**Kick-off: VTOL fixed-wing surveillance drone**

Our buyer is a systems integrator that runs surveillance for pipelines, coasts and borders. It fits each aircraft with its end customer's sensors and flies it from small clearings, so there is no runway, launcher or recovery net. We will build 30 a year.

What it has to do:

- Take off and land vertically, with at least 3 minutes of hover per flight, and cruise on its wing for six hours at 95 km/h with full payload.
- Carry 35 kg under the wing: 12.5 kg at each of two inner points and 5 kg at each of two outer points. It also needs a stabilised day and thermal camera of its own.
- Take off at no more than 160 kg. Aim for 101 kg without payload and whatever is consumed in flight.
- Stand 3.8 g in flight with a factor of 1.5 on yield, and a powered touchdown at 0.5 m/s with 0.5 m/s of fore-and-aft drift.
- Fit a shelter 7.2 m wide, 4.1 m deep and 1.3 m high, ready to fly.
- Come apart for a van, with no piece longer than 2.7 m.
- Work in rain.

The integrator's pods already exist. The heavy ones bolt to a flat face with four M6 threads in line at 45 mm pitch and two 5 mm dowels 112 mm apart. The light ones latch on two 11 mm pins, 238 mm apart, with 8 mm grooves, the front groove 11 mm lower than the rear. Every point needs 24 V and CAN beside it.

We have the usual light-aircraft workshop and suppliers: welding, machining, sheet metal, casting, woodwork, plastics moulding and forming, printing, electronics assembly, painting and test rigs. Structural carbon or glass laminating is not open to this programme.

# The design

**What the brief turns into**

- Hover: 160 kg × 9.81 / 4 = 392 N per rotor if there are four. I size for 1.5 times that, 590 N.
- Cruise: at an assumed lift-to-drag ratio of 15, drag is 1,570 N / 15 = 105 N. At 26.4 m/s that is 2.8 kW.
- Touchdown: I take 1,500 N up each front leg and 480 N fore or aft at each foot.

**1. Petrol for cruise, batteries for lift**

Battery cruise needs 2.8 kW × 6 h = 17 kWh. The lift packs hold 2.84 kWh in 18.8 kg, so that means about 110 kg of packs, more than the whole empty aircraft may weigh. A 13 kW two-stroke twin turns a pusher instead, and a 34 litre tank feeds it. Two 12-cell packs in series feed the rotors only.

**2. Four fixed rotors on two booms**

Tilting rotors would save the pusher, but put a pivot and its drive in the path of every 590 N thrust. Fixed rotors need neither.

- Diameter is 1,016 mm. Ideal hover power is about 22 kW, and I allow 400 A at 89 V, or 35.6 kW. The 32 Ah packs then last 32 / 400 × 60 = 4.8 minutes. Rotors of 600 mm would need about 60 kW and last 2.8 minutes, which fails.
- At an estimated 0.05 N m per newton, a rotor needs 20 N m in hover and 30 N m at peak. The motors give 22 and 33 N m directly, on their own bearings.
- All four lean 5 degrees outboard. Each newton of thrust difference then adds sin 5° × 1.09 m = 0.095 N m of yaw to the 0.05 from rotor torque.
- Booms stand 830 mm from the middle. A three-blade pusher of 560 mm fits between the rear rotors.
- A 15 mm spacer sets each rotor lower. Taken as solid carbon of 60 GPa, a blade bends up an estimated 24 mm at its tip at 590 N. That would be more than half of the 38 mm to the boom without a spacer; with it the tip has 53 mm.

Each boom is 7075 tube, 95.25 × 0.9 mm. Bending at the front saddle is 590 N × 1.05 m = 620 N m; over 6,230 mm³ that is 100 MPa in the plain tube. The saddle also doubles the tube round the plug's hole.

**3. A wing that splits twice**

A wing split only at the fuselage gives panels of almost 3 m, too long for the van. A second joint at 1,400 mm leaves the outer panel 2.21 m long with its spar stub.

Drawn 7075 tubes carry the bending:

- The joiner is 63.5 × 2.8 mm. An estimated 2,470 N m at 3.8 g over 7,760 mm³ gives 318 MPa.
- The inner spar is 69.85 × 1.5 mm, at an estimated 331 MPa. Against a typical yield of 503 MPa, that is a factor of 1.52.
- A grooved pin in the rear spar, 160 mm behind the main one, sets incidence. One screw locks it.

Skins are 0.8 mm formed ASA. Alone they would buckle, so spruce stringers back them. Thicker skins would do the same for more mass.

**4. A fuselage of plywood frames in a formed shell**

Polycarbonate halves, 1.6 mm thick, are bonded to laser-cut plywood. Formed shells need only simple tools, which suits 30 a year; injection moulds this size would not.

The packs reach into the nose to balance engine and tail. The tank sits near the balance point, so burning fuel hardly moves it. A top hatch for the tank would be crossed by the joiner, so the tank leaves through the belly. That hatch is a stressed panel with 24 M4 screws.

The leg frame is also a vapour wall: every lift-rail joint inside the fuselage stands ahead of it, and that rail crosses the tank bay only as unbroken cable.

**5. Straight legs, tied in metal**

Sprung legs would soften landings but add mass and joints. I use 7075 tube, 23.8 × 3 mm. Side load at the foot is √(634² + 480²) = 795 N; over 426 mm and 910 mm³ that is 372 MPa at the socket. A metal tie joins each pair of sockets, so their twist cancels before it reaches the plywood.

**6. Control surfaces driven inside their hinge ribs**

Servo and hinge share one metal rib, so the pushrod's force closes within it. With a hinge-moment coefficient of 0.25:

| Surface | Needed at cruise | Servo, rated |
|---|---|---|
| Aileron | 2.1 N m | 5 N m |
| Ruddervator | 0.5 N m | 1.5 N m |

The throttle uses the smaller servo. Camera pan and tilt come with the bought turret, at 0.3 and 0.2 N m.

**7. Rain, air and leads**

- Rain entering the nose slot strikes a sump's rear wall and drains overboard; the air goes on over the packs.
- Speed controllers lie in the booms near their motors, which keeps phase leads short. Foam baffles make their fans draw outside air.
- Blind-mate plugs at wing root and boom have floating contacts, so they carry no structural load.
- Engine leads make slack loops behind the firewall, leaving the engine free on its isolators. Fuel hoses run from the filler head to a pump behind the rear frame.

**How it is made**

- Formed: fuselage, wing and tail skins, pods, hatches.
- Laser-cut: plywood frames and ribs, metal hinge ribs, leg ties, engine hood.
- Sawn: tubes and most stringers.
- Milled or turned: motor cradles, saddles, hard-point ribs, plugs, collars, rotor spacers.
- Printed in PA12: ailerons, ruddervators, tail roots and elbows.
- Rotomoulded: the tank.
- Bought: engine, motors, controllers, propellers, packs, servos, turret, flight controller, radio. Only the propellers are carbon, so we laminate no structure.

**Order of assembly**

1. Fit sockets, power parts and avionics to frames and floors, and bond these together.
2. Bond in joiner and cross tube in a jig, then the shells. Fit legs and engine.
3. Build each wing panel on its spars, then slide on and lock inner and outer panels.
4. Wire each boom on the bench and bolt it up, which mates its plug.
5. Plug in the tail and screw on pods, rotor spacers and propellers.
6. Lift in the tank, close the belly, then load packs and shut the hatches.

For service, the packs leave by the front hatch, and each wing and tail servo has its own cover.

**Check against the brief**

- Hover of 3 minutes: 4.8 by calculation; to be tested.
- Six hours with 35 kg: to be tested. At an estimated 2.7 kg an hour there are less than ten minutes to spare.
- Payload: laid out for 2 × 12.5 + 2 × 5 = 35 kg. The interfaces are met: inside, four M6 threads at 45 mm pitch and 5 mm dowels 112 mm apart; outside, 11 mm pins 238 mm apart, with 8 mm grooves, the front one 11 mm lower; and a 24 V and CAN socket at each point. The mountings' strength at 3.8 g is to be tested.
- Camera: the bought turret gives day and thermal views; how steady it holds them, on pan, tilt and rubber dampers, is to be tested.
- Take-off at 160 kg: met only by limiting the load. Full payload leaves about 16.6 kg for fuel; a full tank leaves 26 kg for payload.
- Empty mass of 101 kg: missed, at an estimated 108.4 kg. Metal tube, plywood and formed plastic cost that much. Smaller packs would save some of it but no longer balance engine and tail, so I have no cheap cure: is 108.4 kg acceptable, given that 108.4 + 35 + 6 × 2.7 kg of fuel = 159.6 kg at take-off?
- 3.8 g with a factor of 1.5: not shown. The main tubes reach 1.52, but on estimated loads and a typical yield. The lift along the span and the tubes' guaranteed yield must be worked out, and the wall of the joiner or inner spar thickened wherever the factor falls below 1.5; then the whole wing is to be load-tested.
- Touchdown: with its axial load added, the leg keeps about 1.3 on yield; to be tested. A drop at 1 m/s bends the legs, which come out after one screw each.
- Shelter: met, at 6.52 m wide, 3.68 m deep with rotors parked along the booms, and 1.17 m high, against 7.2, 4.1 and 1.3 m.
- Van: met. The longest piece is a boom at 2.40 m, with its rear pod and rotors off; the limit is 2.7 m.
- Rain: to be tested.

Other weak spots: the same drift sideways would bring one leg to (634 + 480 × cos 25°) × 426 / 910 = 500 MPa, and its axial load takes it just past yield, so a thicker leg wall must be worked out before release. The lift blades pass only 35 to 53 mm under pods and booms, the loaded balance point may lie only an estimated 5.5% of the mean chord ahead of the neutral point, and airspeed needs a calibration flight.

Two of these could bring the aircraft down, and must be settled before release. Blade flex at 590 N must be measured on a tied-down rig before the first flight, and the aircraft flies only if it takes no more than half the gap, as gusts bend the blades further. The loaded aircraft must be weighed for balance, and first flown with ballast in the nose until flight tests have found the neutral point. Ballast that has to stay costs payload or fuel, and more than 16.6 − 6 × 2.7 = 0.4 kg of it would miss six hours with 35 kg. A safe balance is missed until the ballast's mass and fixing are worked out, and the model doesn't have it yet.

design.py (build123d, millimetres) builds the pieces and their assembly, and ends with product, the parts list, where each made piece names the folder of its shop programs. Its other words: bodies: what moves as one, the first standing still; joins: how the copies of a body hold; joints: a tree, each at 0 in the pose drawn; loops: pins that close a linkage; cables: drawn only; order: each copy with the way it comes from, and how far; show: about six seconds of the product at work; yearly: how many are made in a year; spec: the ratings, loads, sizes and flows of such a product; drives: what moves each axis; tools: tool points with their payload; balances: it walks, flies, swims or balances. Part 1 of 6:

FILE: design.py
"""Twin-boom hybrid VTOL surveillance aircraft: four lift rotors, a piston pusher, ailerons, ruddervators and a camera turret.

z is up from the floor, y runs aft from the front rotor axes, and +x is the aircraft's left.
"""
import functools
import math
from bisect import bisect
from collections import namedtuple
from itertools import accumulate

from build123d import *


BOND = 0.15  # glue line
SEAM = 0.09  # from a shell's rim to its parting
PLY, THIN_PLY, WEB_PLY, FIREWALL_PLY, SIDE_PLY, THICK_PLY = 6, 4, 3, 9, 9, 12
SHEET, THICK_SHEET, THIN_PLATE, PLATE = 3.04, 4.76, 9.53, 12.7
PITCH = {3: 0.5, 4: 0.7, 5: 0.8, 6: 1, 8: 1.25}
CLEAR = {3: 3.4, 4: 4.5, 5: 5.5, 6: 6.6, 8: 9}

# Fuselage. Rows: station, half width, keel, widest line, spine.
HULL = ((20, 24, 472, 497, 517), (32, 54, 440, 495, 535), (62, 92, 394, 490, 560), (130, 141, 338, 483, 596), (260, 188, 293, 477, 646),
        (420, 216, 279, 476, 705), (600, 229, 276, 478, 767), (790, 232, 278, 482, 812), (1000, 231, 282, 488, 825), (1250, 224, 298, 497, 821),
        (1500, 200, 340, 508, 800), (1740, 150, 405, 520, 745), (1800, 133, 425, 523, 726))
HULL_WALL = 1.6
STRIP_INSET, STRIP_WALL, KEEL_STRIP, SPINE_STRIP = HULL_WALL + BOND, 1.1, 30, 92  # backing strips behind the seams
NOSE_JOINT = 260  # the nose cone is a shell of its own
HULL_END = 1740
HATCH_END, HATCH_Z, HATCH_GAP, HATCH_CORNER = 775, 545, 3.5, 10
SERVICE_START, SERVICE_END, SERVICE_Z = 1462, 1690, 725
TANK_HATCH_START, TANK_HATCH_END, TANK_HATCH_Z = 952, 1374, 478  # the tank comes out by the belly
TANK_LAPS, TANK_SCREW_EDGE = (14, 23), 13  # from that hatch's seam: its sills' reach under the fixed skin and under the hatch, and its screws
TANK_SIDE_SCREWS, TANK_END_SCREWS = (1010, 1110, 1210, 1310), (20, 40, 60, 80)  # stations, and angles below the widest line
HATCH_SCREWS = ((350, 560), (700, 560))
SERVICE_SCREWS = ((1500, 738), (1620, 738))
HATCH_ARCH_Y, SILL_INSET, SILL_WALL, SILL_NUT_HOLE = 560, HULL_WALL + 0.1, 1.8, 6
SERVICE_WINDOW, WINDOW_CORNER = ((110, SERVICE_START + 16), (60, SERVICE_END - 30)), 12  # half width and station of its ends
INLET_WIDTH, INLET_HEIGHT, INLET_Z = 80, 13, 590
DUCT_SCREW_X, DUCT_SCREW_Y = 10, 155
DUCT_RIM, DUCT_WALL = (60, 88, 168), 1.2  # the rim's half width, front and rear
SUMP, SUMP_Z, SUMP_DRAFT, SUMP_CORNER, SUMP_ROUND = (88, 34), 556, 10, 8, 3
DRAIN_Y, DRAIN_D = 119, 6
DUCT_OUTLETS, DUCT_OUTLET_D, DUCT_OUTLET_Z = (-25, 0, 25), 18, 575
BELLY_HOLES = ((30, 40, 850), (10, 26, 931), (10, 26, 1400))  # diameter, x and station of the air outlets and the tank bay's drains
TANK_HATCH_DRAIN = (10, 16, 982)
LIMBER_D, LIMBER_X = 12, BELLY_HOLES[-1][1]  # notches in the rear frame's foot, by which the fuel pump's bay runs to the drains ahead of it
WEDGE_BOND = 0.03  # the thin end of the glue line between the rear frame's square edge and the sloping keel strip
NOSE_DRAINS = ((DRAIN_D + 0.2, 0, DRAIN_Y), (5, 0, 246))
SEAL_SQUEEZE = 0.4  # from each side
PROBE_D, PROBE_REACH, PROBE_THREAD = 8, 90, 16
PROBE_NIPPLE, NIPPLE_D = 30, 4  # how far the hose nipple reaches behind the probe's seat
STATIC_Y, STATIC_DROP, STATIC_D = 114, 15, 6  # the flush static ports: station, and angle below the widest line, where the nose feels the pressure of still air
STATIC_FLANGE, STATIC_NIPPLE = 14, (12, 8)  # their flange, and their nipples' reach and depth under the skin
COLLAR_D, COLLAR_LENGTH, CONE_D, CONE_LENGTH = 58, 6, 38, 18
STREAMER_WIDTH, STREAMER_LENGTH = 14, 150
WHIPS = ((1, 600, 462), (-1, 600, 462), (-1, 340, 452))  # side, station, height
GNSS_Y, SWITCH_X, SWITCH_Y = 985, 20, 895
FILLER_Y, FILLER_D, FILLER_HOLE = 1240, 40, 50

# Frames and floors, each by its front or lower face
FRONT_FRAME_Y, LEG_FRAME_Y, REAR_FRAME_Y = NOSE_JOINT + BOND, 919, 1440
FIREWALL_Y, SHIELD = HULL_END - FIREWALL_PLY + 0.2, 0.38
FLOOR_Z, REAR_FLOOR_Z, SHELF_Z = 368, 515, 606
KEEL_X, SIDE_FRAME_X, SIDE_FRAME_TOP = 85, 125, 728
TAB, TAB_X, SIDE_TAB_Z = 40, 55, 675
CRADLE_YS, TANK_STRAP_YS, BATTERY_STRAP_YS = (1000, 1230), (1040, 1180), (292, 400)
TIE_BAND, TIE_SLOT, NOSE_WINDOW, NOSE_WAY, NOSE_RING_INSET = 60, 24, (202, 194), (140, 478), 22
STRAP_WIDTH, STRAP_THICK = 25, 1.5
FIREWALL_WAYS = ((0, 645), (0, 455))
FIREWALL_WAY_D = 30
POWER_GROMMET, SIGNAL_GROMMET, FRAME_WAY_D = (160, 663), (55, 768), 36

# Fuel tank, 34 litres, on the centre of gravity
TANK_START, TANK_END, TANK_HALF, TANK_BOTTOM, TANK_TOP = 940, 1310, 205, 318, 600
TANK_BILGE, TANK_EDGE, TANK_WALL, NECK_D, NECK_HEIGHT, NECK_BORE = 185, 24, 2.5, 64, 26, 36
BEAD_Y, BEAD_R, BEAD_DEPTH, SEAL_BORE, SEAL_FLANGE, SPIGOT_Z = 1110, 40, 8, 30, 2, 70
RETURN_Z, SENDER_Z, SPIGOT_REACH, FLOP_TUBE = 92, 112, 28, (7, -40)
CRADLE_TOP, TRIM, BUMPER, BUMPER_ZS = 450, 4, (150, 40, 12), (390, 490)
PICKUP, PICKUP_Y = (24, 12), 1110
TANK_WAY_OUT = (24, 38, 170)  # down until the neck is out of the shelf, aft past the front landing, and down below the sills

# Batteries, power parts and avionics. The packs reach into the nose to balance the engine and the tail
BATTERY, BATTERY_Y, BATTERY_POLES = (96, 280, 178), 280, (95, 150)
BACKUP, BACKUP_AT = (46, 140, 48), (127, 350)
TRAY, TRAY_Y, TRAY_FEET = (290, 190), 695, ((-125, -80), (125, -80), (-125, 80), (125, 80))
DAMPER, LUG, LUG_REACH, SWITCHGEAR_FOOT = 20, 3, 9, 10
BOARD, BOARD_AT, BOARD_THICK, BOARD_SPACER = (150, 110), (-42, 0), 1.6, 8
BOARD_HOLES = ((-69, -49), (69, -49), (-69, 49), (69, 49))
BOARD_PLUGS = {"backup": (-50, 48), "generator": (-28, 48), "arming": (-2, 48), "contactor": (18, 48),
               "starter": (-66, 20), "right wing": (-66, 0), "right tip": (-66, -26), "monitor": (66, 32), "engine": (66, 20), "left wing": (66, 0), "left tip": (66, -26),
               "camera": (-42, -46), "autopilot": (0, -46), "radio": (42, -46)}
AUTOPILOT, AUTOPILOT_AT = (56, 84, 30), (82, -45)
RADIO, RADIO_AT = (56, 80, 24), (82, 46)
CONTACTOR_AT, FUSE_AT, FUSE_BLOCK_AT, BAR_Z = (-77, 545), (60, 545), (0, 645), 720
ECU, ECU_AT = (70, 90, 36), (-30, 1598)
RECTIFIER, RECTIFIER_AT = (52, 120, 46), (-130, 360)
PUMP, PUMP_AT = (34, 90, 38), (45, 1598)
BAR_THICK, BATTEN = THICK_SHEET, (150, 12)
BAR, INSULATOR, INSULATOR_X, LUG_X, CLINCH_HOLE = (170, 32), 25, 42, 74, 8.7

# Legs
LEG_D, LEG_WALL, LEG_LEAN, LEG_LENGTH, ANKLE_Z = 23.812, 3, 25, 500, 18
LEG_BORE = (21, 200)  # diameter and depth; it thins the leg's lower end, where the bending is small
FOOT_D, FOOT_HEIGHT, SOLE = 50, 34, 4
FRONT_FOOT_X = 350
REAR_FOOT_X, FERRULE_D = 300, 30
SOCKET, SOCKET_FLANGE, SOCKET_BOSS, SOCKET_BORE, SOCKET_DEPTH = (63.5, 90, 34.925), 9, 31, 24, 74
SOCKET_HOLES, LEG_PIN = ((-25, -30), (25, -30), (-25, 30), (25, 30)), 22
LEG_DOUBLERS, WASHER_WAY_D, NUT_WAY = ((77, 575), (45, 540)), 20, (26, 114.5)  # inner and upper edge of the front and the rear doubler; diameter and x of the hole round a switchgear nut

# Camera turret
TURRET_Y, TURRET_WIDTH, TILT_Z, CAMERA_R = 640, 84, 166, 45
TURRET_HOLE, TURRET_FEET = 50, ((-45, -35), (45, -35), (-45, 35), (45, 35))

# Engine and pusher
STANDOFF, STANDOFF_D, ISOLATOR, MOUNT = 15, 28.575, 30, 60
ENGINE_Y, THRUST_Z = HULL_END + 0.2 + SHIELD + STANDOFF + ISOLATOR, 550
CYLINDER_YS, EXHAUST_X, EXHAUST_Z = (62, 168), 58, 92
THROTTLE_LOOP, HARNESS_LOOP, GENERATOR_LOOP = -45, -75, 92  # how far the slack of the engine's leads reaches across
HOOD_WIDTH, HOOD_LENGTH, HOOD_TOP, HOOD_BOTTOM, HOOD_BEND, HOOD_SHEET, HOOD_SCREW_Z = 172, 220, 256, 109, 13, 1.21, 118
FINS, FIN_TOP, FIN_GAP, BAFFLE_LIP, BAFFLE_FLOOR, WELD_GAP = (104, 100), 216, 0.6, 195, 126, 0.08
HUB_Y, PUSHER_HUB, PUSHER_CIRCLE = 264, 30, 44
PUSHER_ANGLE = 4
PUSHER_BLADE = ((20, 34, 30, 0.5), (60, 48, 42, 0.26), (120, 62, 33, 0.14), (185, 60, 28, 0.11), (240, 50, 24, 0.1), (270, 40, 22, 0.1), (280, 24, 22, 0.1))  # radius, chord, pitch angle, thickness
THROTTLE_AT, THROTTLE_SCREWS = (25, 170, -90), ((-128, 26), (-70, 26))

# Wing. Chordwise sizes count aft from the main spar, heights from the chord plane.
SPAR_Y, WING_Z = 1130, 642
ROOT_X, TIP_X = 285, 2925
JOINT_X, PANEL_GAP = 1400, 0.3  # transport joint
ROOT_LEAD, TIP_LEAD, ROOT_CHORD, TIP_CHORD = -330, -80, 760, 410
WING_SECTION, WING_WALL = (0.15, 0.04), 0.8  # thickness and camber
BLUNT, ROLL_OFF = 3, 12  # the trailing edge is rounded
WINGLET_SLOPE = 24
# Rows: distance up the tip's chord plane, leading edge, chord, and thickness as a multiple of the wing's section.
WINGLET = ((0, TIP_LEAD, TIP_CHORD, 1), (60, -60, 356, 0.92), (130, -18, 282, 0.85), (200, 38, 210, 0.85), (270, 98, 144, 0.9), (330, 154, 86, 1), (366, 196, 34, 1.2))
LIGHT_AT, LIGHT_D, LIGHT_SHANK = 135, 14, 8
TIP_WEBS, TONGUE, TIP_BOW = ((62, 150), (186, 250)), (4, 30), 28  # each web's station and reach, their tongues' lower and upper edge, and the bow's width
FAIRING = ((284.7, 0, 0, 0, 0), (255, 2, 5, 1, 3), (225, 7, 18, 5, 12), (195, 15, 40, 13, 28), (160, 24, 70, 22, 50), (105, 36, 110, 29, 72))  # x, and growth forward, aft, up and down
FAIRING_WALL = 1
PRINT_WALL, PYLON_WALL, AILERON_WALL, RUDDERVATOR_WALL = 1.4, 1, 1.1, 0.9
VENTS = ((470, -213), (470, -138), (910, -230), (1510, -142), (2335, -42))
SPAR_Z, REAR_SPAR = 21, (160, 20)
JOINER_D, JOINER_WALL, JOINER_REACH = 63.5, 2.8, 780
SPAR_D, SPAR_WALL = 69.85, 1.5
TUBE_BOND, SLIDE = 0.2, 0.2  # glue line in a drawn tube's bore, and play on a drawn tube's outside
OUTER_SPAR_D, OUTER_SPAR_WALL, OUTER_SPAR = 50.8, 1.5, (1050, 2480)
TIP_SPAR_D, TIP_SPAR_WALL, TIP_SPAR_START, TIP_SPIGOT = 25.4, 1.2, 2230, 6
REAR_SPAR_D, REAR_SPAR_WALL = 19.05, 1
SPAR_COLLAR_D, SPAR_COLLAR = SPAR_D - 2 * (SPAR_WALL + TUBE_BOND), 30
ROOT_RIB, ROOT_RIB_INSET, ROOT_RIB_PLAY = (-178, 184), 11, 4  # the joiner bends by this play at 3.8 g
PIN_D, PIN_ROOT_D, PIN_ROOT, PIN_REACH, PIN_GROOVE_D, PIN_GROOVE, LOCK_AT = 16.6, 16.75, 40, 75, 11, 7.5, 50
LOCK_D, LOCK_LENGTH = 36, 20
POWER_WAY, SIGNAL_WAY, LIGHT_WAY = (-145, 21), (90, 20), (43, 20)
POWER_PLUG_D, SIGNAL_PLUG_D, PLUG_LENGTH, POWER_WAY_D, WAY_PITCH, LEAD_WAY_D, HARD_WAY_D = 44, 20, 28, 40, 7, 10, 14
INNER_RIBS, OUTER_RIBS = (287.5, 530, 1010, 1200, 1397.5), (1700, 2250, 2690)
HINGE_RIB_BAYS = (((-198, -150), (-144, -92), (-86, -32), (54, 73), (107, 145), (175, 209)), ((-144, -92), (-86, -32), (175, 209)),
                  ((-98, -68), (-62, -32), (108, 145), (175, 209)), ((-58, -14), (-8, 31), (108, 145)))  # each window's front and rear edge
BAY_RIMS, BAY_CORNER = ((8, 8), (16, 11), (11, 11), (7, 7)), 4  # from each hinge rib's windows to the upper and the lower surface
HARD_RIM, HARD_WEB, HARD_CORNER = 3.5, 2.5, 5  # what the pockets leave of the hard-point ribs
SOCKET_RIB_X, DOUBLER, DOUBLER_PLY = 790, (-60, 195), 9
PLUG_FLOAT, BOOM_JOINT_Z, BOOM_WAY_D = 1, -32, 45
NOSE_LAP, TRAILING_LAP = 14, (12, 32)  # how far the nose strips reach aft, and the trailing strips forward
COMPASS, COMPASS_AT = (30, 24, 8), (10, 18)
PAYLOAD_SOCKETS, PAYLOAD_SOCKET_D, PAYLOAD_SOCKET_DEPTH = ((715, 70), (2110, 125)), 12, 16
# Each kind: its skin, the (x, share of the chord) where each copy starts, and its depth along its length.
STRINGER = 3
STRINGERS = {"Inner upper stringer": (1, [(301, 0.123 + 0.041 * k) for k in range(18)], ((0, 12), (1090, 12))),
             "Inner lower stringer": (-1, [(301, share) for share in (0.07, 0.145, 0.236, 0.355, 0.46, 0.56, 0.645, 0.77, 0.86)], ((0, 5), (1090, 5))),
             "Outer upper stringer": (1, [(1406, 0.11 + 0.06 * k) for k in range(10)], ((0, 16), (650, 7.5), (1070, 4.5), (1512, 4.5))),
             "Outer lower stringer": (-1, [(1406, share) for share in (0.1, 0.25, 0.38, 0.6)], ((0, 5), (1512, 5))),
             "Short stringer": (-1, [(1406, 0.5), (2050, 0.5)], ((0, 4.5), (550, 4.5)))}
PYLON_X, STORE_X, PYLON_FOOT, HARD_FOOT = 756, 2058, -120, -36
RAIL, RAIL_START, RAIL_SCREWS, STORE_HOLES = (15.875, 305, 12.7), -95, (-60, 190), (-80, -35, 10, 55)  # store holes
STORE_DOWELS, STORE_DOWEL_D, RAIL_COUNTERBORE = (-12, 100), 5, (11, 6.5)
STORE_PINS = ((-48, -20), (190, -9))  # station and seat of the spikes that an outer store hangs on
SPIKE_D, SPIKE_NECK, SPIKE_POINT, SPIKE_COLLAR, SPIKE_LENGTH = 14, 11, 4, 9, 41
SPIKE_GROOVE, SPIKE_THREAD, TOMMY_HOLE = (8, 15, 2.5), 12, (2.5, 6)  # the groove's diameter, start and width, and the tommy hole's diameter and place

# Control surfaces and their servos
HINGE_Y, AILERON_DROOP, SHROUD = 245, 6.2, 7
AILERON_HINGES = (2, 560, 1063, 1522.7)
AILERON_WEB, AILERON_LINK, AILERON_LINK_LEAN = 217, 140, 4
TORQUE_D, TORQUE_WALL, BUSH_D, BUSH_FLANGE, KNUCKLE, END_PLAY, DOWEL_AT = 9.525, 1.5, 12, 1, 19, 0.4, 42
BUSH_BORE, BUSH_SEAT, BUSH_RIM = 9.7, BUSH_D + 0.08, 17
SLEEVE_BORE, FREE_END, DOWEL = TORQUE_D + 0.2, 3, 40  # a surface is located at its horn; its other ends have room to grow
ARM, SHORT_LINK, BALL = 32, 90, 8
# A servo: its case, how far its shaft is from the case's end, its screws' pitch across it, and its bay: outboard of its rib, and ahead of and behind its shaft.
Servo = namedtuple("Servo", "case axis pitch bay_x bay_y")
SMALL_SERVO = Servo((46, 22, 41), 11, 10, (2.5, 64), (-53, 29))  # ruddervators and throttle
LARGE_SERVO = Servo((64, 26, 66), 20, 14, (2.5, 87), (-55, 31))  # ailerons
SERVO_FLANGE, ARM_THICK, COVER_START, COVER_GAP = 2.8, 3, 17, 1.1
COVER_LEDGE, COVER_SCREWS = (18, 46), ((5, -16), (5, 16))
HORN_Z = SHEET / 2 + BUSH_FLANGE + END_PLAY
ARM_FACE = HORN_Z + THICK_SHEET

# Booms, pods and lift rotors. Stations count from the motor axis, heights from the boom axis.
BOOM_X, BOOM_Z, ROTOR_BASE = 830, 550, 2180
CANT = 5  # the rotors' thrust leans outboard, so that it adds to their torque in yaw
BOOM_D, TAIL_BOOM_D, BOOM_WALL = 95.25, 69.85, 0.9
FRONT_POD = ((-92, 8, 0), (-84, 37, 0), (-62, 61, 0), (-30, 78, 0), (0, 82, 0), (35, 78, 0), (76, 63, 0), (115, 53, 0), (150, 49.5, 0), (230, 49.5, 0))  # station, radius, centre
REAR_POD = ((-270, 49.5, 0), (-195, 49.5, 0), (-140, 58, -5), (-76, 71, -14), (0, 76, -19), (76, 68, -13), (130, 50, -5), (185, 36.8, 0), (260, 36.8, 0))
POD_WALL, POD_MOUTH, FRONT_POD_END, REAR_POD_ENDS = 1.2, -50, 200, (-240, 230)
FRONT_POD_SCREWS, REAR_POD_SCREWS, RIVET_NUT_D = (176,), (-222, 212), 6
NOSE_SCREW_Y, NOSE_SCREW_TURNS, POD_FRAME_WALL, POD_FRAME_SCREWS, POD_SPINE = -56, (22, 58), 4, ((-18, 26), (18, 26)), (24, 2, 96)
CRADLE, CRADLE_BAY, CRADLE_END, CRADLE_NOSE, CRADLE_DECK, CRADLE_RIB = 76.2, 66, 76, 45, (8, 14), 6
CRADLE_FOOT, CRADLE_SIDE = 28.575, 4  # how far its ends reach below the boom's axis, and its side walls
PLUG_WINDOWS, PLUG_WINDOW_AT = (28, 24), 27  # between the screws of a boom plug and of a tail plug
BOOM_PLUG_HOLES = ((-21, -21), (21, -21), (-21, 21), (21, 21))
TAIL_PLUG_HOLES, TAIL_LEAD_Z = ((-12, -18), (12, -18), (-12, 18), (12, 18)), 18.5
PLUG_DEPTH, PLUG_FLOOR, PLUG_FLANGE, PLUG_SCREW_AT = 50, 6, 3, 32
BOOM_PLUG_BORES, TAIL_PLUG_BORES, TAIL_SOCKET_D, TAIL_SOCKET_EXIT = (80, 44), (54.5, 20), 8, 24
BOOM_LINER_BORE, TAIL_LINER_BORE, LINER_LENGTH, LINER_FLANGE, PLUG_PLAY = 89, 63.5, 47, 2, 0.1
MOTOR_D, MOTOR_CIRCLE, ROTOR_CIRCLE, ROTOR_SEAT, ROTOR_HUB, ROTOR_HUB_D = 120, 60, 40, -78, 20, 68
ROTOR_SPACER = (50.8, 15)  # diameter and height; it keeps bent blades clear of the boom
ROTOR_BLADE = ((24, 44, 6, 0.36), (70, 62, 20, 0.2), (130, 98, 23, 0.12), (190, 108, 20, 0.1), (280, 92, 15, 0.09), (380, 64, 11.5, 0.09), (465, 38, 9.5, 0.09), (508, 12, 9, 0.12))
ROTOR_ANGLES = (6, 0, 6, 0)  # front left, rear left, front right, rear right
ESC, ESC_YS = (56, 150, 62), (340, 1790)  # each beside its motor
AIR_HOLE_D, AIR_INLETS, AIR_OUTLETS, AIR_BAFFLE = 25, (450, 1680), (235, 1895), 8
SUPPLY_LANE, TERMINAL_Z = (16, -10), -24  # where the supply cables run, clear of the boom bolts, and where they enter a controller
SADDLE_YS, SADDLE_WIDTH, SADDLE_HEIGHT, SADDLE_LENGTH, SADDLE_BOLT = (-80, 210), 60.325, 17.462, 56, 16
SADDLE_NOSE, SADDLE_SCARF = 130, 60  # the front saddle's reach ahead of its bolts, and the angle of its end
PAD_WIDTH, PAD_FLAT, PAD_RADIUS = 53.975, 31, BOOM_D / 2 - BOOM_WALL - 0.03
BOOM_FAIRING = ((-235, 0), (-215, 42), (-170, 76), (-115, 54), (0, 50), (150, 50), (250, 48), (290, 30), (305, 0))  # plan under the wing

# Tail. Chordwise sizes count from the ruddervator hinge.
TAIL_Y, TAIL_LEAD, TAIL_CHORD, TAIL_SECTION = 3087, -215, 300, (0.12, 0)
TAIL_SLOPE, TAIL_STUB, PANEL, ELBOW_R, ELBOW_LEG = 48, 90, 636, 130, 20
TAIL_KNUCKLE, KNUCKLE_LEAD = ((12, 9, 0.29), (-22, 9, 0.29), (-42, 0, 0.14)), -240  # rows: height, outboard shift, thickness as a share of the chord
SLEEVE_D, SLEEVE_START = 76, -254
NUB_D, NUB_Y, NUB_REACH = 26, -210, 58
TAIL_BOOM_END, KNUCKLE_WALL, NUB_SEAT = -125, 2.2, 52
TAIL_SPARS, TAIL_SPIGOT = ((-160, 22.225), (-40, 9.525)), 42  # station and diameter
TAIL_SPAR_WALL, TAIL_WEB, TAIL_LEAD_WAY, MIDDLE_HINGE = 0.9, -22, -60, -2.9
TAIL_BULKHEAD, TAIL_SOCKET_WALL = 4, 3
ELBOW_REACH = ELBOW_R * math.tan(math.radians(TAIL_SLOPE / 2)) + ELBOW_LEG
TAIL_TOP = BOOM_Z + (TAIL_STUB + PANEL + ELBOW_REACH) * math.sin(math.radians(TAIL_SLOPE))
BRIDGE = 2 * (BOOM_X - (TAIL_STUB + PANEL + ELBOW_REACH) * math.cos(math.radians(TAIL_SLOPE)) - ELBOW_REACH)

CUT, KEEP = Mode.SUBTRACT, Mode.INTERSECT
ON_BASE = (Align.CENTER, Align.CENTER, Align.MIN)
X, Y, Z = Vector(1, 0, 0), Vector(0, 1, 0), Vector(0, 0, 1)


# ---------------------------------------------------------------- shapes and features that many pieces use

def block(x0, x1, y0, y1, z0, z1):
    return Solid.make_box(abs(x1 - x0), abs(y1 - y0), abs(z1 - z0), Plane((min(x0, x1), min(y0, y1), min(z0, z1))))


def rod(d, start, end):
    way = Vector(end) - Vector(start)
    return Solid.make_cylinder(d / 2, way.length, Plane(start, z_dir=way))


def bore(d, at, way, depth):
    """A flat-bottomed hole in the part in hand."""
    add(rod(d, at, Vector(at) + Vector(way) * depth), mode=CUT)


def drill(d, at, way, depth):
    """A hole that ends in the drill's point."""
    bore(d, at, way, depth)
    add(Solid.make_cone(d / 2, 0, 0.3 * d, Plane(Vector(at) + Vector(way) * depth, z_dir=way)), mode=CUT)


def tap(m, at, way, depth):
    """A blind metric thread, drilled three pitches deeper."""
    drill(m - PITCH[m], at, way, depth + 3 * PITCH[m])
    bore(m, at, way, depth)


def holes(d, points):
    with Locations(*points):
        Circle(d / 2, mode=CUT)


def windows(width, height, points, radius=0):
    with Locations(*points):
        RectangleRounded(width, height, radius, mode=CUT) if radius else Rectangle(width, height, mode=CUT)


def circle_of(d, count, start=45):
    return [(d / 2 * math.cos(math.radians(start + 360 * k / count)), d / 2 * math.sin(math.radians(start + 360 * k / count))) for k in range(count)]


def turned(*outline):
    """Revolves (diameter, z) points about Z in the part in hand."""
    add(Solid.revolve(Face(Wire.make_polygon([(d / 2, 0, z) for d, z in outline])), 360, Axis.Z))


def tube(d, wall, length, drilled=()):
    """Stock tube along Z from 0; drilled: (diameter, z, the side that the hole is on)."""
    with BuildPart() as part:
        with BuildSketch():
            Circle(d / 2)
            Circle(d / 2 - wall, mode=CUT)
        extrude(amount=length)
        for size, z, side in drilled:
            bore(size, side * (d / 2 + 1) + Z * z, -side, d / 2)
    return part.part


def handed(shape):
    return shape.mirror(Plane.YZ)


def spot(origin, z=Z, x=None):
    return Location(Plane(origin, x_dir=x, z_dir=z))


def across(place, flat=False):
    """The same place on the aircraft's other side, for a piece that is symmetric about its own XZ plane, or XY plane if flat."""
    plane, flip = Plane(place), lambda v: Vector(-v.X, v.Y, v.Z)
    return spot(flip(plane.origin), flip(plane.z_dir) * (-1 if flat else 1), flip(plane.x_dir))


def both(*places, flat=False):
    return [*places, *(across(place, flat) for place in places)]


# ---------------------------------------------------------------- streamlined bodies: fuselage and pods

def nose_lead(rows):
    """How far ahead of its first row a round nose would close."""
    (y0, r0, *_), (y1, r1, *_) = rows[:2]
    return (y1 - y0) * r0 ** 2 / (r1 ** 2 - r0 ** 2) if r1 > r0 else 2000


def eased(rows, u):
    """The values at u, on curves through the rows that never overshoot them."""
    knots = [row[0] for row in rows]
    gaps = [b - a for a, b in zip(knots, knots[1:])]
    rates = [[(q - p) / gap for p, q in zip(a[1:], b[1:])] for a, b, gap in zip(rows, rows[1:], gaps)]
    slopes = [rates[0], *([2 * p * q / (p + q) if p * q > 0 else 0 for p, q in zip(a, b)] for a, b in zip(rates, rates[1:])), rates[-1]]
    k = min(max(bisect(knots, u) - 1, 0), len(rows) - 2)
    t, h = (u - knots[k]) / gaps[k], gaps[k]
    return [(1 + 2 * t) * (1 - t) ** 2 * a + t * (1 - t) ** 2 * h * p + t * t * (3 - 2 * t) * b + t * t * (t - 1) * h * q
            for a, b, p, q in zip(rows[k][1:], rows[k + 1][1:], slopes[k], slopes[k + 1])]


def faired(rows, y):
    """Half width, keel, widest line and spine at station y."""
    knot = lambda s: math.sqrt(s - rows[0][0] + nose_lead(rows))
    return eased([(knot(row[0]), *row[1:]) for row in rows], knot(y))


def inset_row(rows, y, inset, square=False):
    """The row of the surface that lies inset inside the body; square keeps it at station y."""
    row = faired(rows, y)
    slopes = [(b - a) / 0.01 for a, b in zip(row, faired(rows, y + 0.01))]
    aft = 0 if square else inset * math.sin(math.atan(slopes[0]))
    return [y + aft, *(v + s * aft + way * inset * math.hypot(1, s) for v, s, way in zip(row, slopes, (-1, 1, 0, -1)))]


def body_point(row, turn, side=1):
    y, half, keel, mid, spine = row
    return Vector(side * half * math.cos(turn), y, mid + (spine - mid if turn > 0 else mid - keel) * math.sin(turn))


def body_section(row):
    step = row[1] * math.pi / 12
    return Wire([Edge.make_spline([body_point(row, math.radians(15 * k - 90), side) for k in range(13)], [X * side * step, X * -side * step], parameters=list(range(13)), scale=False)
                 for side in (1, -1)])


@functools.cache
def body(rows, inset=0.0, count=44):
    lead = nose_lead(rows)
    first, last = math.sqrt(lead), math.sqrt(rows[-1][0] - rows[0][0] + lead)
    stations = [rows[0][0] - lead + (first + (last - first) * k / (count - 1)) ** 2 for k in range(count)]
    return Solid.make_loft([body_section(inset_row(rows, y, inset)) for y in stations])


def hull(inset=0.0):
    return body(HULL, inset, 60)


def hull_width(y, z, inset=0.0):
    _, half, keel, mid, spine = inset_row(HULL, y, inset, square=True)
    return half * math.sqrt(max(1 - ((z - mid) / (spine - mid if z > mid else mid - keel)) ** 2, 0))


def on_body(rows, y, turn):
    """The place on a body's left skin; its Z points outward and its X aft."""
    row = inset_row(rows, y, 0)
    point = body_point(row, turn)
    aft = body_point(inset_row(rows, y + 0.1, 0), turn) - point
    return spot(point, aft.cross(body_point(row, turn + 1e-4) - point), aft)


def on_hull(y, z=None, x=None):
    """On the left skin at a height, or on the back at a distance from the middle."""
    row = inset_row(HULL, y, 0)
    return on_body(HULL, y, math.acos(x / row[1]) if z is None else math.asin((z - row[3]) / (row[4] - row[3] if z > row[3] else row[3] - row[2])))


def under_hull(x, y):
    """The place on the belly; its Z points straight down."""
    row = inset_row(HULL, y, 0)
    return spot(body_point(row, -math.acos(x / row[1])), -Z)


def pierce(d, place, reach=12):
    """A hole through a skin, square to it."""
    plane = Plane(place)
    bore(d, plane.origin + plane.z_dir * reach, -plane.z_dir, 2 * reach)


def hull_outline(y0, y1, inset=HULL_WALL + BOND):
    """The outline of a frame that stands between two stations, as (x, height)."""
    rows = [inset_row(HULL, y, inset, square=True) for y in (y0, min(y1, HULL_END))]
    row = (0, min(r[1] for r in rows), max(r[2] for r in rows), rows[0][3], min(r[4] for r in rows))
    return Face(body_section(row).rotate(Axis.X, -90))


def keel_notch(y, width=KEEL_STRIP + 1, depth=STRIP_WALL + BOND):
    """Cuts the keel strip's seat in the frame in hand."""
    add(Face.make_rect(width, 2 * HULL[0][3]) - hull_outline(y, y + PLY, STRIP_INSET + depth), mode=CUT)


def pod_rows(rows):
    return tuple((y, r, centre - r, centre, centre + r) for y, r, centre in rows)


# ---------------------------------------------------------------- aerofoils

FOIL_STEPS = (0, 0.0012, 0.005, 0.0125, 0.026, 0.047, 0.08, 0.125, 0.19, 0.27, 0.37, 0.48, 0.59, 0.7, 0.8, 0.88, 0.95, 1)
FOIL_STRIPS = (0, 0.05, 0.12, 0.22, 0.34, 0.48, 0.64, 0.8, 0.95, 1)


def naca(s, thickness, camber):
    """Half thickness and camber line of a four-digit section of unit chord."""
    half = 5 * thickness * (0.2969 * math.sqrt(s) - 0.126 * s - 0.3516 * s ** 2 + 0.2843 * s ** 3 - 0.1036 * s ** 4)
    return half, camber * ((0.8 * s - s * s) / 0.16 if s < 0.4 else (0.2 + 0.8 * s - s * s) / 0.36)


def foil_height(u, chord, side, section):
    """How far the upper (1) or lower (-1) surface stands from the chord plane, u behind the leading edge."""
    half, camber = naca(u / chord, *section)
    return chord * (half + side * camber) + BLUNT * (u / chord - (max(u - chord + ROLL_OFF, 0) / ROLL_OFF) ** 3)


def foil_points(lead, chord, side, section, inset=0.0, past=0):
    """One surface as (y, z), from the leading edge to past behind the trailing edge."""
    points = []
    for u in [s * (chord - 30) for s in FOIL_STEPS] + [chord + d for d in (-19, -12, -8, -4, 0, 4) if d <= past]:
        h = foil_height(u, chord, side, section)
        slope = math.atan2(foil_height(u + 1e-4, chord, side, section) - h, 1e-4) if u else math.pi / 2
        points.append((lead + u + inset * math.sin(slope), side * (h - inset * math.cos(slope))))
    return points


def foil_edge(points, side):
    model = foil_points(0, 500, side, WING_SECTION, past=4)[:len(points)]
    return Edge.make_spline(points, parameters=[0, *accumulate(math.dist(a, b) for a, b in zip(model, model[1:]))])


def foil_wire(lead, chord, section, inset=0.0, place=lambda y, z, side: Vector(y, z)):
    """A whole section; one that is inset ends square, short of the trailing edge."""
    upper, lower = ([place(y, z, side) for y, z in foil_points(lead, chord, side, section, inset, -12 if inset else 0)] for side in (1, -1))
    return Wire([foil_edge(upper, 1), *([Edge.make_line(upper[-1], lower[-1])] if inset else []), foil_edge(lower, -1).reversed()])


def wing_at(x):
    """Leading edge, chord and section at a distance from the middle."""
    f = (x - ROOT_X) / (TIP_X - ROOT_X)
    return ROOT_LEAD + (TIP_LEAD - ROOT_LEAD) * f, ROOT_CHORD + (TIP_CHORD - ROOT_CHORD) * f, WING_SECTION


def tail_at(x=0):
    return TAIL_LEAD, TAIL_CHORD, TAIL_SECTION


def surface_z(plan, x, y, side):
    lead, chord, section = plan(x)
    return side * foil_height(y - lead, chord, side, section)


def middle_and_half(plan, x, y):
    top, bottom = (surface_z(plan, x, y, side) for side in (1, -1))
    return (top + bottom) / 2, (top - bottom) / 2


def on_wing(x, y, side=1, plan=wing_at):
    """The place on the upper or lower skin; its Z points outward and its X aft."""
    point, aft, out = (Vector(a, b, surface_z(plan, a, b, side)) for a, b in ((x, y), (x, y + 0.1), (x + 1, y)))
    return spot(point, (out - point).cross(aft - point) * side, aft - point)


def foil_half(plan, x0, x1, side, inset=0.0, skirt=10):
    """What lies under the upper or lower surface between two stations, down to a skirt beyond the chord plane."""
    def section(x):
        lead, chord, shape = plan(x)
        points = [Vector(x, y, z) for y, z in foil_points(lead, chord, side, shape, inset, past=4)]
        base = [points[-1], Vector(x, points[-1].Y + 3, -side * skirt), Vector(x, points[0].Y - 0.4, -side * skirt), points[0]]
        curve = foil_edge(points, side)
        return Wire([*(curve.trim(a, b) for a, b in zip(FOIL_STRIPS, FOIL_STRIPS[1:])), *(Edge.make_line(a, b) for a, b in zip(base, base[1:]))])
    bays = 1 if plan(x0) == plan(x1) else max(round((x1 - x0) / 130), 1)
    return Solid.make_loft([section(x0 + (x1 - x0) * k / bays) for k in range(bays + 1)], ruled=True)


def skin(plan, x0, x1, side, start=-1000, end=1000, slots=(), drilled=()):
    """A formed half shell. slots: (x, y, width, length) routed through it; drilled: (diameter, place)."""
    with BuildPart() as part:
        add(foil_half(plan, x0 - 10, x1 + 10, side))
        add(block(x0, x1, start, end, side * SEAM, side * 200), mode=KEEP)
        add(foil_half(plan, x0 - 20, x1 + 20, side, WING_WALL), mode=CUT)
        for x, y, width, length in slots:
            with BuildSketch():
                with Locations((x, y)):
                    RectangleRounded(width, length, 3.5)
            extrude(amount=side * 200, mode=CUT)
        for d, place in drilled:
            pierce(d, place, 8)
    return part.part


def hollow_foil(chord, side, wall):
    """The inside of one skin as (y, height), from the leading to the trailing edge."""
    return [*((y, side * z) for y, z in foil_points(0, chord, side, WING_SECTION, wall, past=-4)), (chord - 1.5 * wall, 0)]


def grown(inside, s, side, wall):
    """The section at s of the surface that lies wall outside a shell's inside, which inside(s, side) gives as a plane and points."""
    (plane, points), (next_plane, next_points) = inside(s, side), inside(s + 0.1, side)
    points = [Vector(point) for point in points]
    ways = [(b - a).normalized() for a, b in zip(points, points[1:])]
    normals = [-X, *(Z.cross(a + b).normalized() for a, b in zip(ways, ways[1:])), X]
    drifts = [plane.to_local_coords(next_plane.from_local_coords(b)) - a for a, b in zip(points, next_points)]
    return plane, [point + normal * wall * math.hypot(1, drift.dot(normal) / drift.Z) for point, normal, drift in zip(points, normals, drifts)]


def shell_form(inside, stations, side, wall=0.0, skirt=10):
    """What lies under a sculpted half shell's inside, or wall outside it, down to a skirt beyond the chord plane."""
    def section(s):
        plane, points = grown(inside, s, side, wall)
        base = [plane.from_local_coords(point) for point in (points[-1], points[-1] + (2, -skirt), points[0] + (-1, -skirt), points[0])]
        curve = foil_edge([plane.from_local_coords(point) for point in points], 1)
        return Wire([*(curve.trim(a, b) for a, b in zip(FOIL_STRIPS, FOIL_STRIPS[1:])), *(Edge.make_line(a, b) for a, b in zip(base, base[1:]))])
    return Solid.make_loft([section(s) for s in stations])


def shell_height(inside, s, y, side):
    """How far a sculpted half shell's inside stands from the chord plane."""
    points = inside(s, side)[1]
    return next((g + (h - g) * (y - a) / (b - a) for (a, g), (b, h) in zip(points, points[1:]) if a <= y < b), 0)


def rib_outline(plan, x, thick, end, nose=True, inset=WING_WALL + BOND):
    """Adds to the sketch in hand a rib that fits inside the skins, as far aft as end; without its nose it clears the nose strip."""
    add(Face(foil_wire(*plan(x + thick / 2), inset=inset)))
    windows(600, 400, [(end + 300, 0)])
    if not nose:
        windows(100, 400, [(plan(x)[0] + NOSE_LAP + 1.5 - 50, 0)])


def lighten(plan, x, stations, most, rim=10):
    lead, chord, _ = plan(x)
    for y in stations:
        if lead + 30 < y < lead + 0.83 * chord:
            middle, half = middle_and_half(plan, x, y)
            if half > rim + 6:
                holes(min(round(2 * (half - rim)), most), [(y, round(middle))])


def edge_line(plan, x0, x1, share):
    """Along the leading (0) or trailing (1) edge from x0 toward x1, with Z up; and the length between them."""
    start, end = (Vector(x, plan(x)[0] + share * plan(x)[1], 0) for x in (x0, x1))
    return Plane(start, x_dir=end - start, z_dir=Z), round((end - start).length)


def nose_form(plan, x0, x1, inset):
    frame, _ = edge_line(plan, x0, x1, 0)
    return Solid.make_loft([foil_wire(*plan(x), inset, lambda y, z, side: frame.to_local_coords(Vector(x, y, z))) for x in (x0 - 50, x1 + 50)], ruled=True)


def nose_strip(plan, x0, x1):
    """Laps both skins inside the leading edge, which is its X."""
    with BuildPart() as part:
        add(nose_form(plan, x0, x1, WING_WALL + BOND))
        add(block(0, edge_line(plan, x0, x1, 0)[1], -10, NOSE_LAP, -50, 50), mode=KEEP)
        add(nose_form(plan, x0, x1, 2 * WING_WALL + BOND), mode=CUT)
        rims = part.faces().filter_by(Axis.Y).sort_by(Axis.Z)
        chamfer([rims[0].edges().sort_by(Axis.Z)[0], rims[-1].edges().sort_by(Axis.Z)[-1]], 0.5)
    return part.part


def trailing_section(plan, x0, x1):
    """The corners, as (y, z) from the trailing edge, of a wedge that fits between the skins from x0 to x1."""
    room = lambda ahead, side: min(foil_height(plan(x)[1] - ahead, plan(x)[1], side, plan(x)[2]) for x in (x0, x1)) - WING_WALL - BOND
    return [(-ahead, round(side * room(ahead, side), 2)) for side in (1, -1) for ahead in TRAILING_LAP[::side]]


def trailing_strip(plan, x0, x1):
    with BuildPart() as part:
        with BuildSketch(Plane.YZ):
            Polygon(*trailing_section(plan, x0, x1), align=None)
        extrude(amount=edge_line(plan, x0, x1, 1)[1])
    return part.part


def blade(rows, hand=1):
    """A propeller blade along X that leads toward hand * Y and lifts toward Z."""
    def section(radius, chord, angle, thickness):
        steps = (0, 0.02, 0.1, 0.3, 0.55, 0.8, 1)
        sides = [[Vector(radius, hand * (0.4 - s) * chord, chord * (naca(s, thickness, 0.03)[1] + side * naca(s, thickness, 0.03)[0]) + side * 0.4 * s).rotate(Axis.X, hand * angle)
                  for s in steps] for side in (1, -1)]
        return Wire([Edge.make_spline(sides[0][::-1] + sides[1][1:], parameters=list(range(13))), Edge.make_line(sides[1][-1], sides[0][-1])])
    return Solid.make_loft([section(*row) for row in rows])

# ---------------------------------------------------------------- fuselage shells

def leg_place(foot_x, face_y, way):
    """At the ankle, with Z up the leg and X away from the frame that carries it."""
    lean = math.radians(LEG_LEAN)
    return spot((foot_x, face_y + way * SOCKET[2] / 2, ANKLE_Z), (-math.sin(lean), 0, math.cos(lean)), Y * way)


TIE_YS = (LEG_FRAME_Y - SHEET, REAR_FRAME_Y + PLY)
LEGS = both(leg_place(FRONT_FOOT_X, TIE_YS[0], -1), leg_place(REAR_FOOT_X, TIE_YS[1] + SHEET, 1))
SOCKETS = [leg * spot((-SOCKET[2] / 2, 0, LEG_LENGTH - SOCKET_DEPTH + SOCKET[1] / 2), X, Y) for leg in LEGS]
NOTCHES = ((NOSE_JOINT - 40, HATCH_END, HATCH_Z), (SERVICE_START, SERVICE_END, SERVICE_Z))
TANK_NOTCH = (TANK_HATCH_START, TANK_HATCH_END, TANK_HATCH_Z)
JOINER_HOLE = (JOINER_D + 4.5, SPAR_Y, WING_Z + SPAR_Z)
SPINE_HOLES = [(12.2, on_hull(GNSS_Y, x=0), 8), (FILLER_HOLE, Pos(0, FILLER_Y, faired(HULL, FILLER_Y)[3]), 14)]


def side_holes(side):
    """(diameter, place, reach to either side) of the holes that are drilled in a fuselage half, as on the left."""
    on_side = lambda y, z: spot((hull_width(SPAR_Y + y, WING_Z + z), SPAR_Y + y, WING_Z + z), X)
    return [*((LEG_D + 2.188, leg * Pos(0, 0, 390), 30) for leg in LEGS[:2]),
            (24, on_side(*REAR_SPAR), 16), (POWER_WAY_D, on_side(*POWER_WAY), 20), (16, on_side(*SIGNAL_WAY), 16),
            *((6.5, on_hull(y, z), 8) for s, y, z in WHIPS if s == side),
            (12.2, on_hull(SWITCH_Y, x=SWITCH_X), 8), *SPINE_HOLES,
            (TURRET_HOLE, under_hull(0, TURRET_Y), 10), *((d, under_hull(x, y), 10) for d, x, y in BELLY_HOLES)]


def fuselage_half(side):
    with BuildPart() as part:
        add(hull())
        add(block(SEAM, 300, NOSE_JOINT + SEAM, HULL_END, 200, 900), mode=KEEP)
        add(hull(HULL_WALL), mode=CUT)
        with BuildSketch(Plane.YZ.offset(-10)):
            for (start, end, z), way in zip((*NOTCHES, TANK_NOTCH), (1, 1, -1)):
                with Locations(((start + end) / 2, z + way * 200)):
                    RectangleRounded(end - start, 400, HATCH_CORNER)
            with Locations(JOINER_HOLE[1:]):
                Circle(JOINER_HOLE[0] / 2)
        extrude(amount=300, mode=CUT)
        for d, place, reach in side_holes(side):
            pierce(d, place, reach)
    return part.part


def make_left_fuselage_half():
    return fuselage_half(1)


def make_right_fuselage_half():
    return handed(fuselage_half(-1))


def seam_strip(width, start, end, z0, z1, drilled=()):
    """Laps both fuselage halves inside their seam."""
    with BuildPart() as part:
        add(hull(STRIP_INSET))
        add(block(-width / 2, width / 2, start, end, z0, z1), mode=KEEP)
        add(hull(STRIP_INSET + STRIP_WALL), mode=CUT)
        for d, place, reach in drilled:
            pierce(d, place, reach)
    return part.part


def make_front_keel_strip():
    return seam_strip(KEEL_STRIP, FRONT_FRAME_Y + PLY + 1, TURRET_Y - TURRET_HOLE / 2 - 3, 200, 450)


TANK_SILL_YS, TANK_SILL_Z = (TANK_HATCH_START - TANK_LAPS[0], TANK_HATCH_END + TANK_LAPS[0]), TANK_HATCH_Z - TANK_LAPS[1]


def make_middle_keel_strip():
    return seam_strip(KEEL_STRIP, TURRET_Y + TURRET_HOLE / 2 + 3, TANK_SILL_YS[0] - 1, 200, 450)


def make_rear_keel_strip():
    return seam_strip(KEEL_STRIP, TANK_SILL_YS[1] + 1, FIREWALL_Y - 1, 200, 450)


def make_spine_strip():
    return seam_strip(SPINE_STRIP, LEG_FRAME_Y + PLY + 1, REAR_FRAME_Y - 1, 700, 900, SPINE_HOLES)


PROBE_AT = spot((0, HULL[0][0], HULL[0][3]), -Y, X)
DUCT_SCREWS = both(on_hull(DUCT_SCREW_Y, x=DUCT_SCREW_X))
STATIC_PORTS = both(on_body(HULL, STATIC_Y, -math.radians(STATIC_DROP)))


def make_nose_cone():
    with BuildPart() as part:
        add(hull())
        add(block(-300, 300, 0, NOSE_JOINT - SEAM, 200, 900), mode=KEEP)
        add(hull(HULL_WALL), mode=CUT)
        with BuildSketch(Plane.XZ):
            with Locations((0, INLET_Z)):
                SlotOverall(INLET_WIDTH, INLET_HEIGHT)
        extrude(amount=-NOSE_JOINT, mode=CUT)
        pierce(PROBE_THREAD + 0.5, PROBE_AT)
        for d, x, y in NOSE_DRAINS:
            pierce(d, under_hull(x, y))
        for place in DUCT_SCREWS:
            pierce(CLEAR[4], place, 6)
        for place in STATIC_PORTS:
            pierce(STATIC_D + 0.2, place, 6)
    return part.part


def hatch_screws(stations):
    return both(*(on_hull(y, z) for y, z in stations))


def hatch(start, end, z, screws):
    with BuildPart() as part:
        add(hull())
        add(block(-300, 300, start + HATCH_GAP, end - HATCH_GAP, z + HATCH_GAP, 900), mode=KEEP)
        add(hull(HULL_WALL), mode=CUT)
        for place in hatch_screws(screws):
            pierce(CLEAR[4], place, 6)
    return part.part


def make_front_hatch():
    return hatch(NOSE_JOINT, HATCH_END, HATCH_Z, HATCH_SCREWS)


def make_service_hatch():
    return hatch(SERVICE_START, SERVICE_END, SERVICE_Z, SERVICE_SCREWS)


def make_hatch_seal():
    """A rubber strip that is bonded in the front hatch's seam, and squeezed by the hatch's edge."""
    start, end, z = NOTCHES[0]
    gap = HATCH_GAP + SEAL_SQUEEZE
    with BuildPart() as part:
        with BuildSketch(Plane.YZ):
            with Locations(((start + end) / 2, z + 200)):
                RectangleRounded(end - start + 2 * SEAL_SQUEEZE, 400 + 2 * SEAL_SQUEEZE, HATCH_CORNER + SEAL_SQUEEZE)
            windows(200, 600, [(NOSE_JOINT - SEAL_SQUEEZE - 100, z + 200)])
            windows(end - NOSE_JOINT - 2 * gap, 400, [((NOSE_JOINT + end) / 2, z + gap + 200)], HATCH_CORNER - gap)
        extrude(amount=300, both=True)
        add(hull(), mode=KEEP)
        add(hull(HULL_WALL), mode=CUT)
    return part.part


def lining(within, screws=()):
    """A formed strip that is bonded inside the skin behind a hatch's seam, with a hole for each anchor nut."""
    with BuildPart() as part:
        add(hull(SILL_INSET))
        add(within, mode=KEEP)
        add(hull(SILL_INSET + SILL_WALL), mode=CUT)
        for place in screws:
            pierce(SILL_NUT_HOLE, place, 6)
    return part.part


SILL_SCREWS = hatch_screws(HATCH_SCREWS)[:2]


@functools.cache
def make_left_sill():
    return lining(block(50, 300, FRONT_FRAME_Y + PLY + 1, HATCH_END + 14, HATCH_Z - 16, HATCH_Z + 27), SILL_SCREWS)


def make_right_sill():
    return handed(make_left_sill())


def make_hatch_landing():
    return lining(block(-300, 300, HATCH_END - 16, HATCH_END + 14, HATCH_Z + 27.3, 900))


def seated(place):
    """The same place, square on the faired section, which is a few tenths off the ellipse near the widest line."""
    section = body_section(inset_row(HULL, place.position.Y, 0)).edges().sort_by(Axis.X)[-1]
    point, aft = section.closest_points(place.position)[0], Plane(place).x_dir
    return spot(point, aft.cross(section.tangent_at(point)), aft)


TANK_SILL_SCREWS = [seated(on_hull(y, TANK_HATCH_Z - TANK_SCREW_EDGE)) for y in TANK_SIDE_SCREWS]
FRONT_LANDING_SCREWS, REAR_LANDING_SCREWS = (both(*(seated(on_body(HULL, y, -math.radians(turn))) for turn in TANK_END_SCREWS))
                                             for y in (TANK_HATCH_START + TANK_SCREW_EDGE, TANK_HATCH_END - TANK_SCREW_EDGE))
TANK_HATCH_PLACES = both(*TANK_SILL_SCREWS) + FRONT_LANDING_SCREWS + REAR_LANDING_SCREWS
TANK_HATCH_HOLES = [*((CLEAR[4], place, 6) for place in TANK_HATCH_PLACES), *((TANK_HATCH_DRAIN[0], place, 10) for place in both(under_hull(*TANK_HATCH_DRAIN[1:])))]


def make_tank_hatch():
    """A stressed belly panel, screwed all round, that carries the tank's cradles. With it off, the tank hangs in its straps."""
    with BuildPart() as part:
        add(hull())
        add(block(-300, 300, TANK_HATCH_START + HATCH_GAP, TANK_HATCH_END - HATCH_GAP, 200, TANK_HATCH_Z - HATCH_GAP), mode=KEEP)
        add(hull(HULL_WALL), mode=CUT)
        for d, place, reach in TANK_HATCH_HOLES:
            pierce(d, place, reach)
    return part.part


@functools.cache
def make_left_tank_sill():
    return lining(block(50, 300, *TANK_SILL_YS, TANK_SILL_Z, TANK_HATCH_Z + TANK_LAPS[0]), TANK_SILL_SCREWS)


def make_right_tank_sill():
    return handed(make_left_tank_sill())


def tank_landing(start, screws):
    return lining(block(-300, 300, start, start + sum(TANK_LAPS), 200, TANK_SILL_Z - 2 * BOND), screws)


def make_front_tank_landing():
    return tank_landing(TANK_SILL_YS[0], FRONT_LANDING_SCREWS)


def make_rear_tank_landing():
    return tank_landing(TANK_SILL_YS[1] - sum(TANK_LAPS), REAR_LANDING_SCREWS)


def service_window():
    with BuildSketch(mode=Mode.PRIVATE) as sketch:
        Polygon(*SERVICE_WINDOW, *((-x, y) for x, y in SERVICE_WINDOW[::-1]), align=None)
        fillet(sketch.vertices(), WINDOW_CORNER)
    return sketch.sketch


def make_service_sill():
    frame = lining(block(-300, 300, SERVICE_START - 12, SERVICE_END + 12, SERVICE_Z - 12, 900), hatch_screws(SERVICE_SCREWS))
    with BuildPart() as part:
        add(frame)
        extrude(service_window(), 900, dir=Z, mode=CUT)
    return part.part


def duct_form(wall):
    """What lies under the inlet duct's upper face, or a wall below it: the skin's inside with a sump in it."""
    with BuildPart(mode=Mode.PRIVATE) as sump:
        for height in (-wall, 60):
            grow = wall / math.cos(math.radians(SUMP_DRAFT)) + height * math.tan(math.radians(SUMP_DRAFT))
            with BuildSketch(Plane((0, DRAIN_Y, SUMP_Z + height))):
                RectangleRounded(SUMP[0] + 2 * grow, SUMP[1] + 2 * grow, SUMP_CORNER + grow)
        loft(ruled=True)
        fillet(sump.edges().group_by(Axis.Z)[0], SUMP_ROUND + wall)
    with BuildPart(mode=Mode.PRIVATE) as part:
        add(hull(SILL_INSET + wall))
        add(block(-150, 150, 40, NOSE_JOINT, SUMP_Z - 40, 700), mode=KEEP)
        add(sump.part, mode=CUT)
        fillet(part.edges(Select.NEW), SUMP_ROUND + DUCT_WALL - wall)
    return part.part


DUCT_HOLES = [*((SILL_NUT_HOLE, place, 6) for place in DUCT_SCREWS), (DRAIN_D + 0.2, Pos(0, DRAIN_Y, SUMP_Z), 6),
              *((DUCT_OUTLET_D, spot((x, DRAIN_Y + SUMP[1] / 2 + 4, DUCT_OUTLET_Z), Y), 8) for x in DUCT_OUTLETS)]


def make_inlet_duct():
    """A water trap under the nose slot: rain strikes its rear wall and drains from the sump, and the air leaves by three holes over the batteries."""
    upper, lower, (half, front, rear) = duct_form(0), duct_form(DUCT_WALL), DUCT_RIM
    with BuildPart() as part:
        add(upper)
        add(block(-half, half, front, rear, SUMP_Z - 20, 700), mode=KEEP)
        add(lower, mode=CUT)
        for d, place, reach in DUCT_HOLES:
            pierce(d, place, reach)
    return part.part


def make_probe_collar():
    with BuildPart() as part:
        turned((PROBE_THREAD + 0.5, 0), (COLLAR_D, 0), (COLLAR_D, 2), (CONE_D + 4, COLLAR_LENGTH), (PROBE_THREAD + 0.5, COLLAR_LENGTH))
    return part.part


def make_pitot_probe():
    """A pitot probe on a conical bulkhead fitting, M16 x 1, with a nipple for its hose."""
    with BuildPart() as part:
        turned((0, -22), (PROBE_THREAD, -22), (PROBE_THREAD, 0), (CONE_D, 0), (CONE_D, 4), (16, CONE_LENGTH), (PROBE_D, CONE_LENGTH), (PROBE_D, PROBE_REACH - 6), (4, PROBE_REACH), (0, PROBE_REACH))
        bore(3, (0, 0, PROBE_REACH), -Z, PROBE_REACH)
        add(rod(NIPPLE_D, (0, 0, -22), (0, 0, -PROBE_NIPPLE)))
        bore(NIPPLE_D / 2, (0, 0, 0), -Z, PROBE_NIPPLE)
    return part.part


def static_port(*nipples):
    """Bonded in from behind; its origin is on its face, flush with the skin, and its X points aft."""
    (reach, depth), seat = STATIC_NIPPLE, -HULL_WALL - 2 * BOND
    with BuildPart() as part:
        turned((0, 0), (STATIC_D, 0), (STATIC_D, seat), (STATIC_FLANGE, seat), (STATIC_FLANGE, seat - 1), (STATIC_D, seat - 1), (STATIC_D, -depth - 3), (0, -depth - 3))
        for way in nipples:
            add(rod(NIPPLE_D, -Z * depth, way * reach - Z * depth))
        for way in nipples:
            bore(NIPPLE_D / 2, -Z * depth, way, reach)
        bore(1.5, (0, 0, 0), -Z, depth)
    return part.part


def make_tee_static_port():
    return static_port(-X, X)


def make_elbow_static_port():
    return static_port(-X)
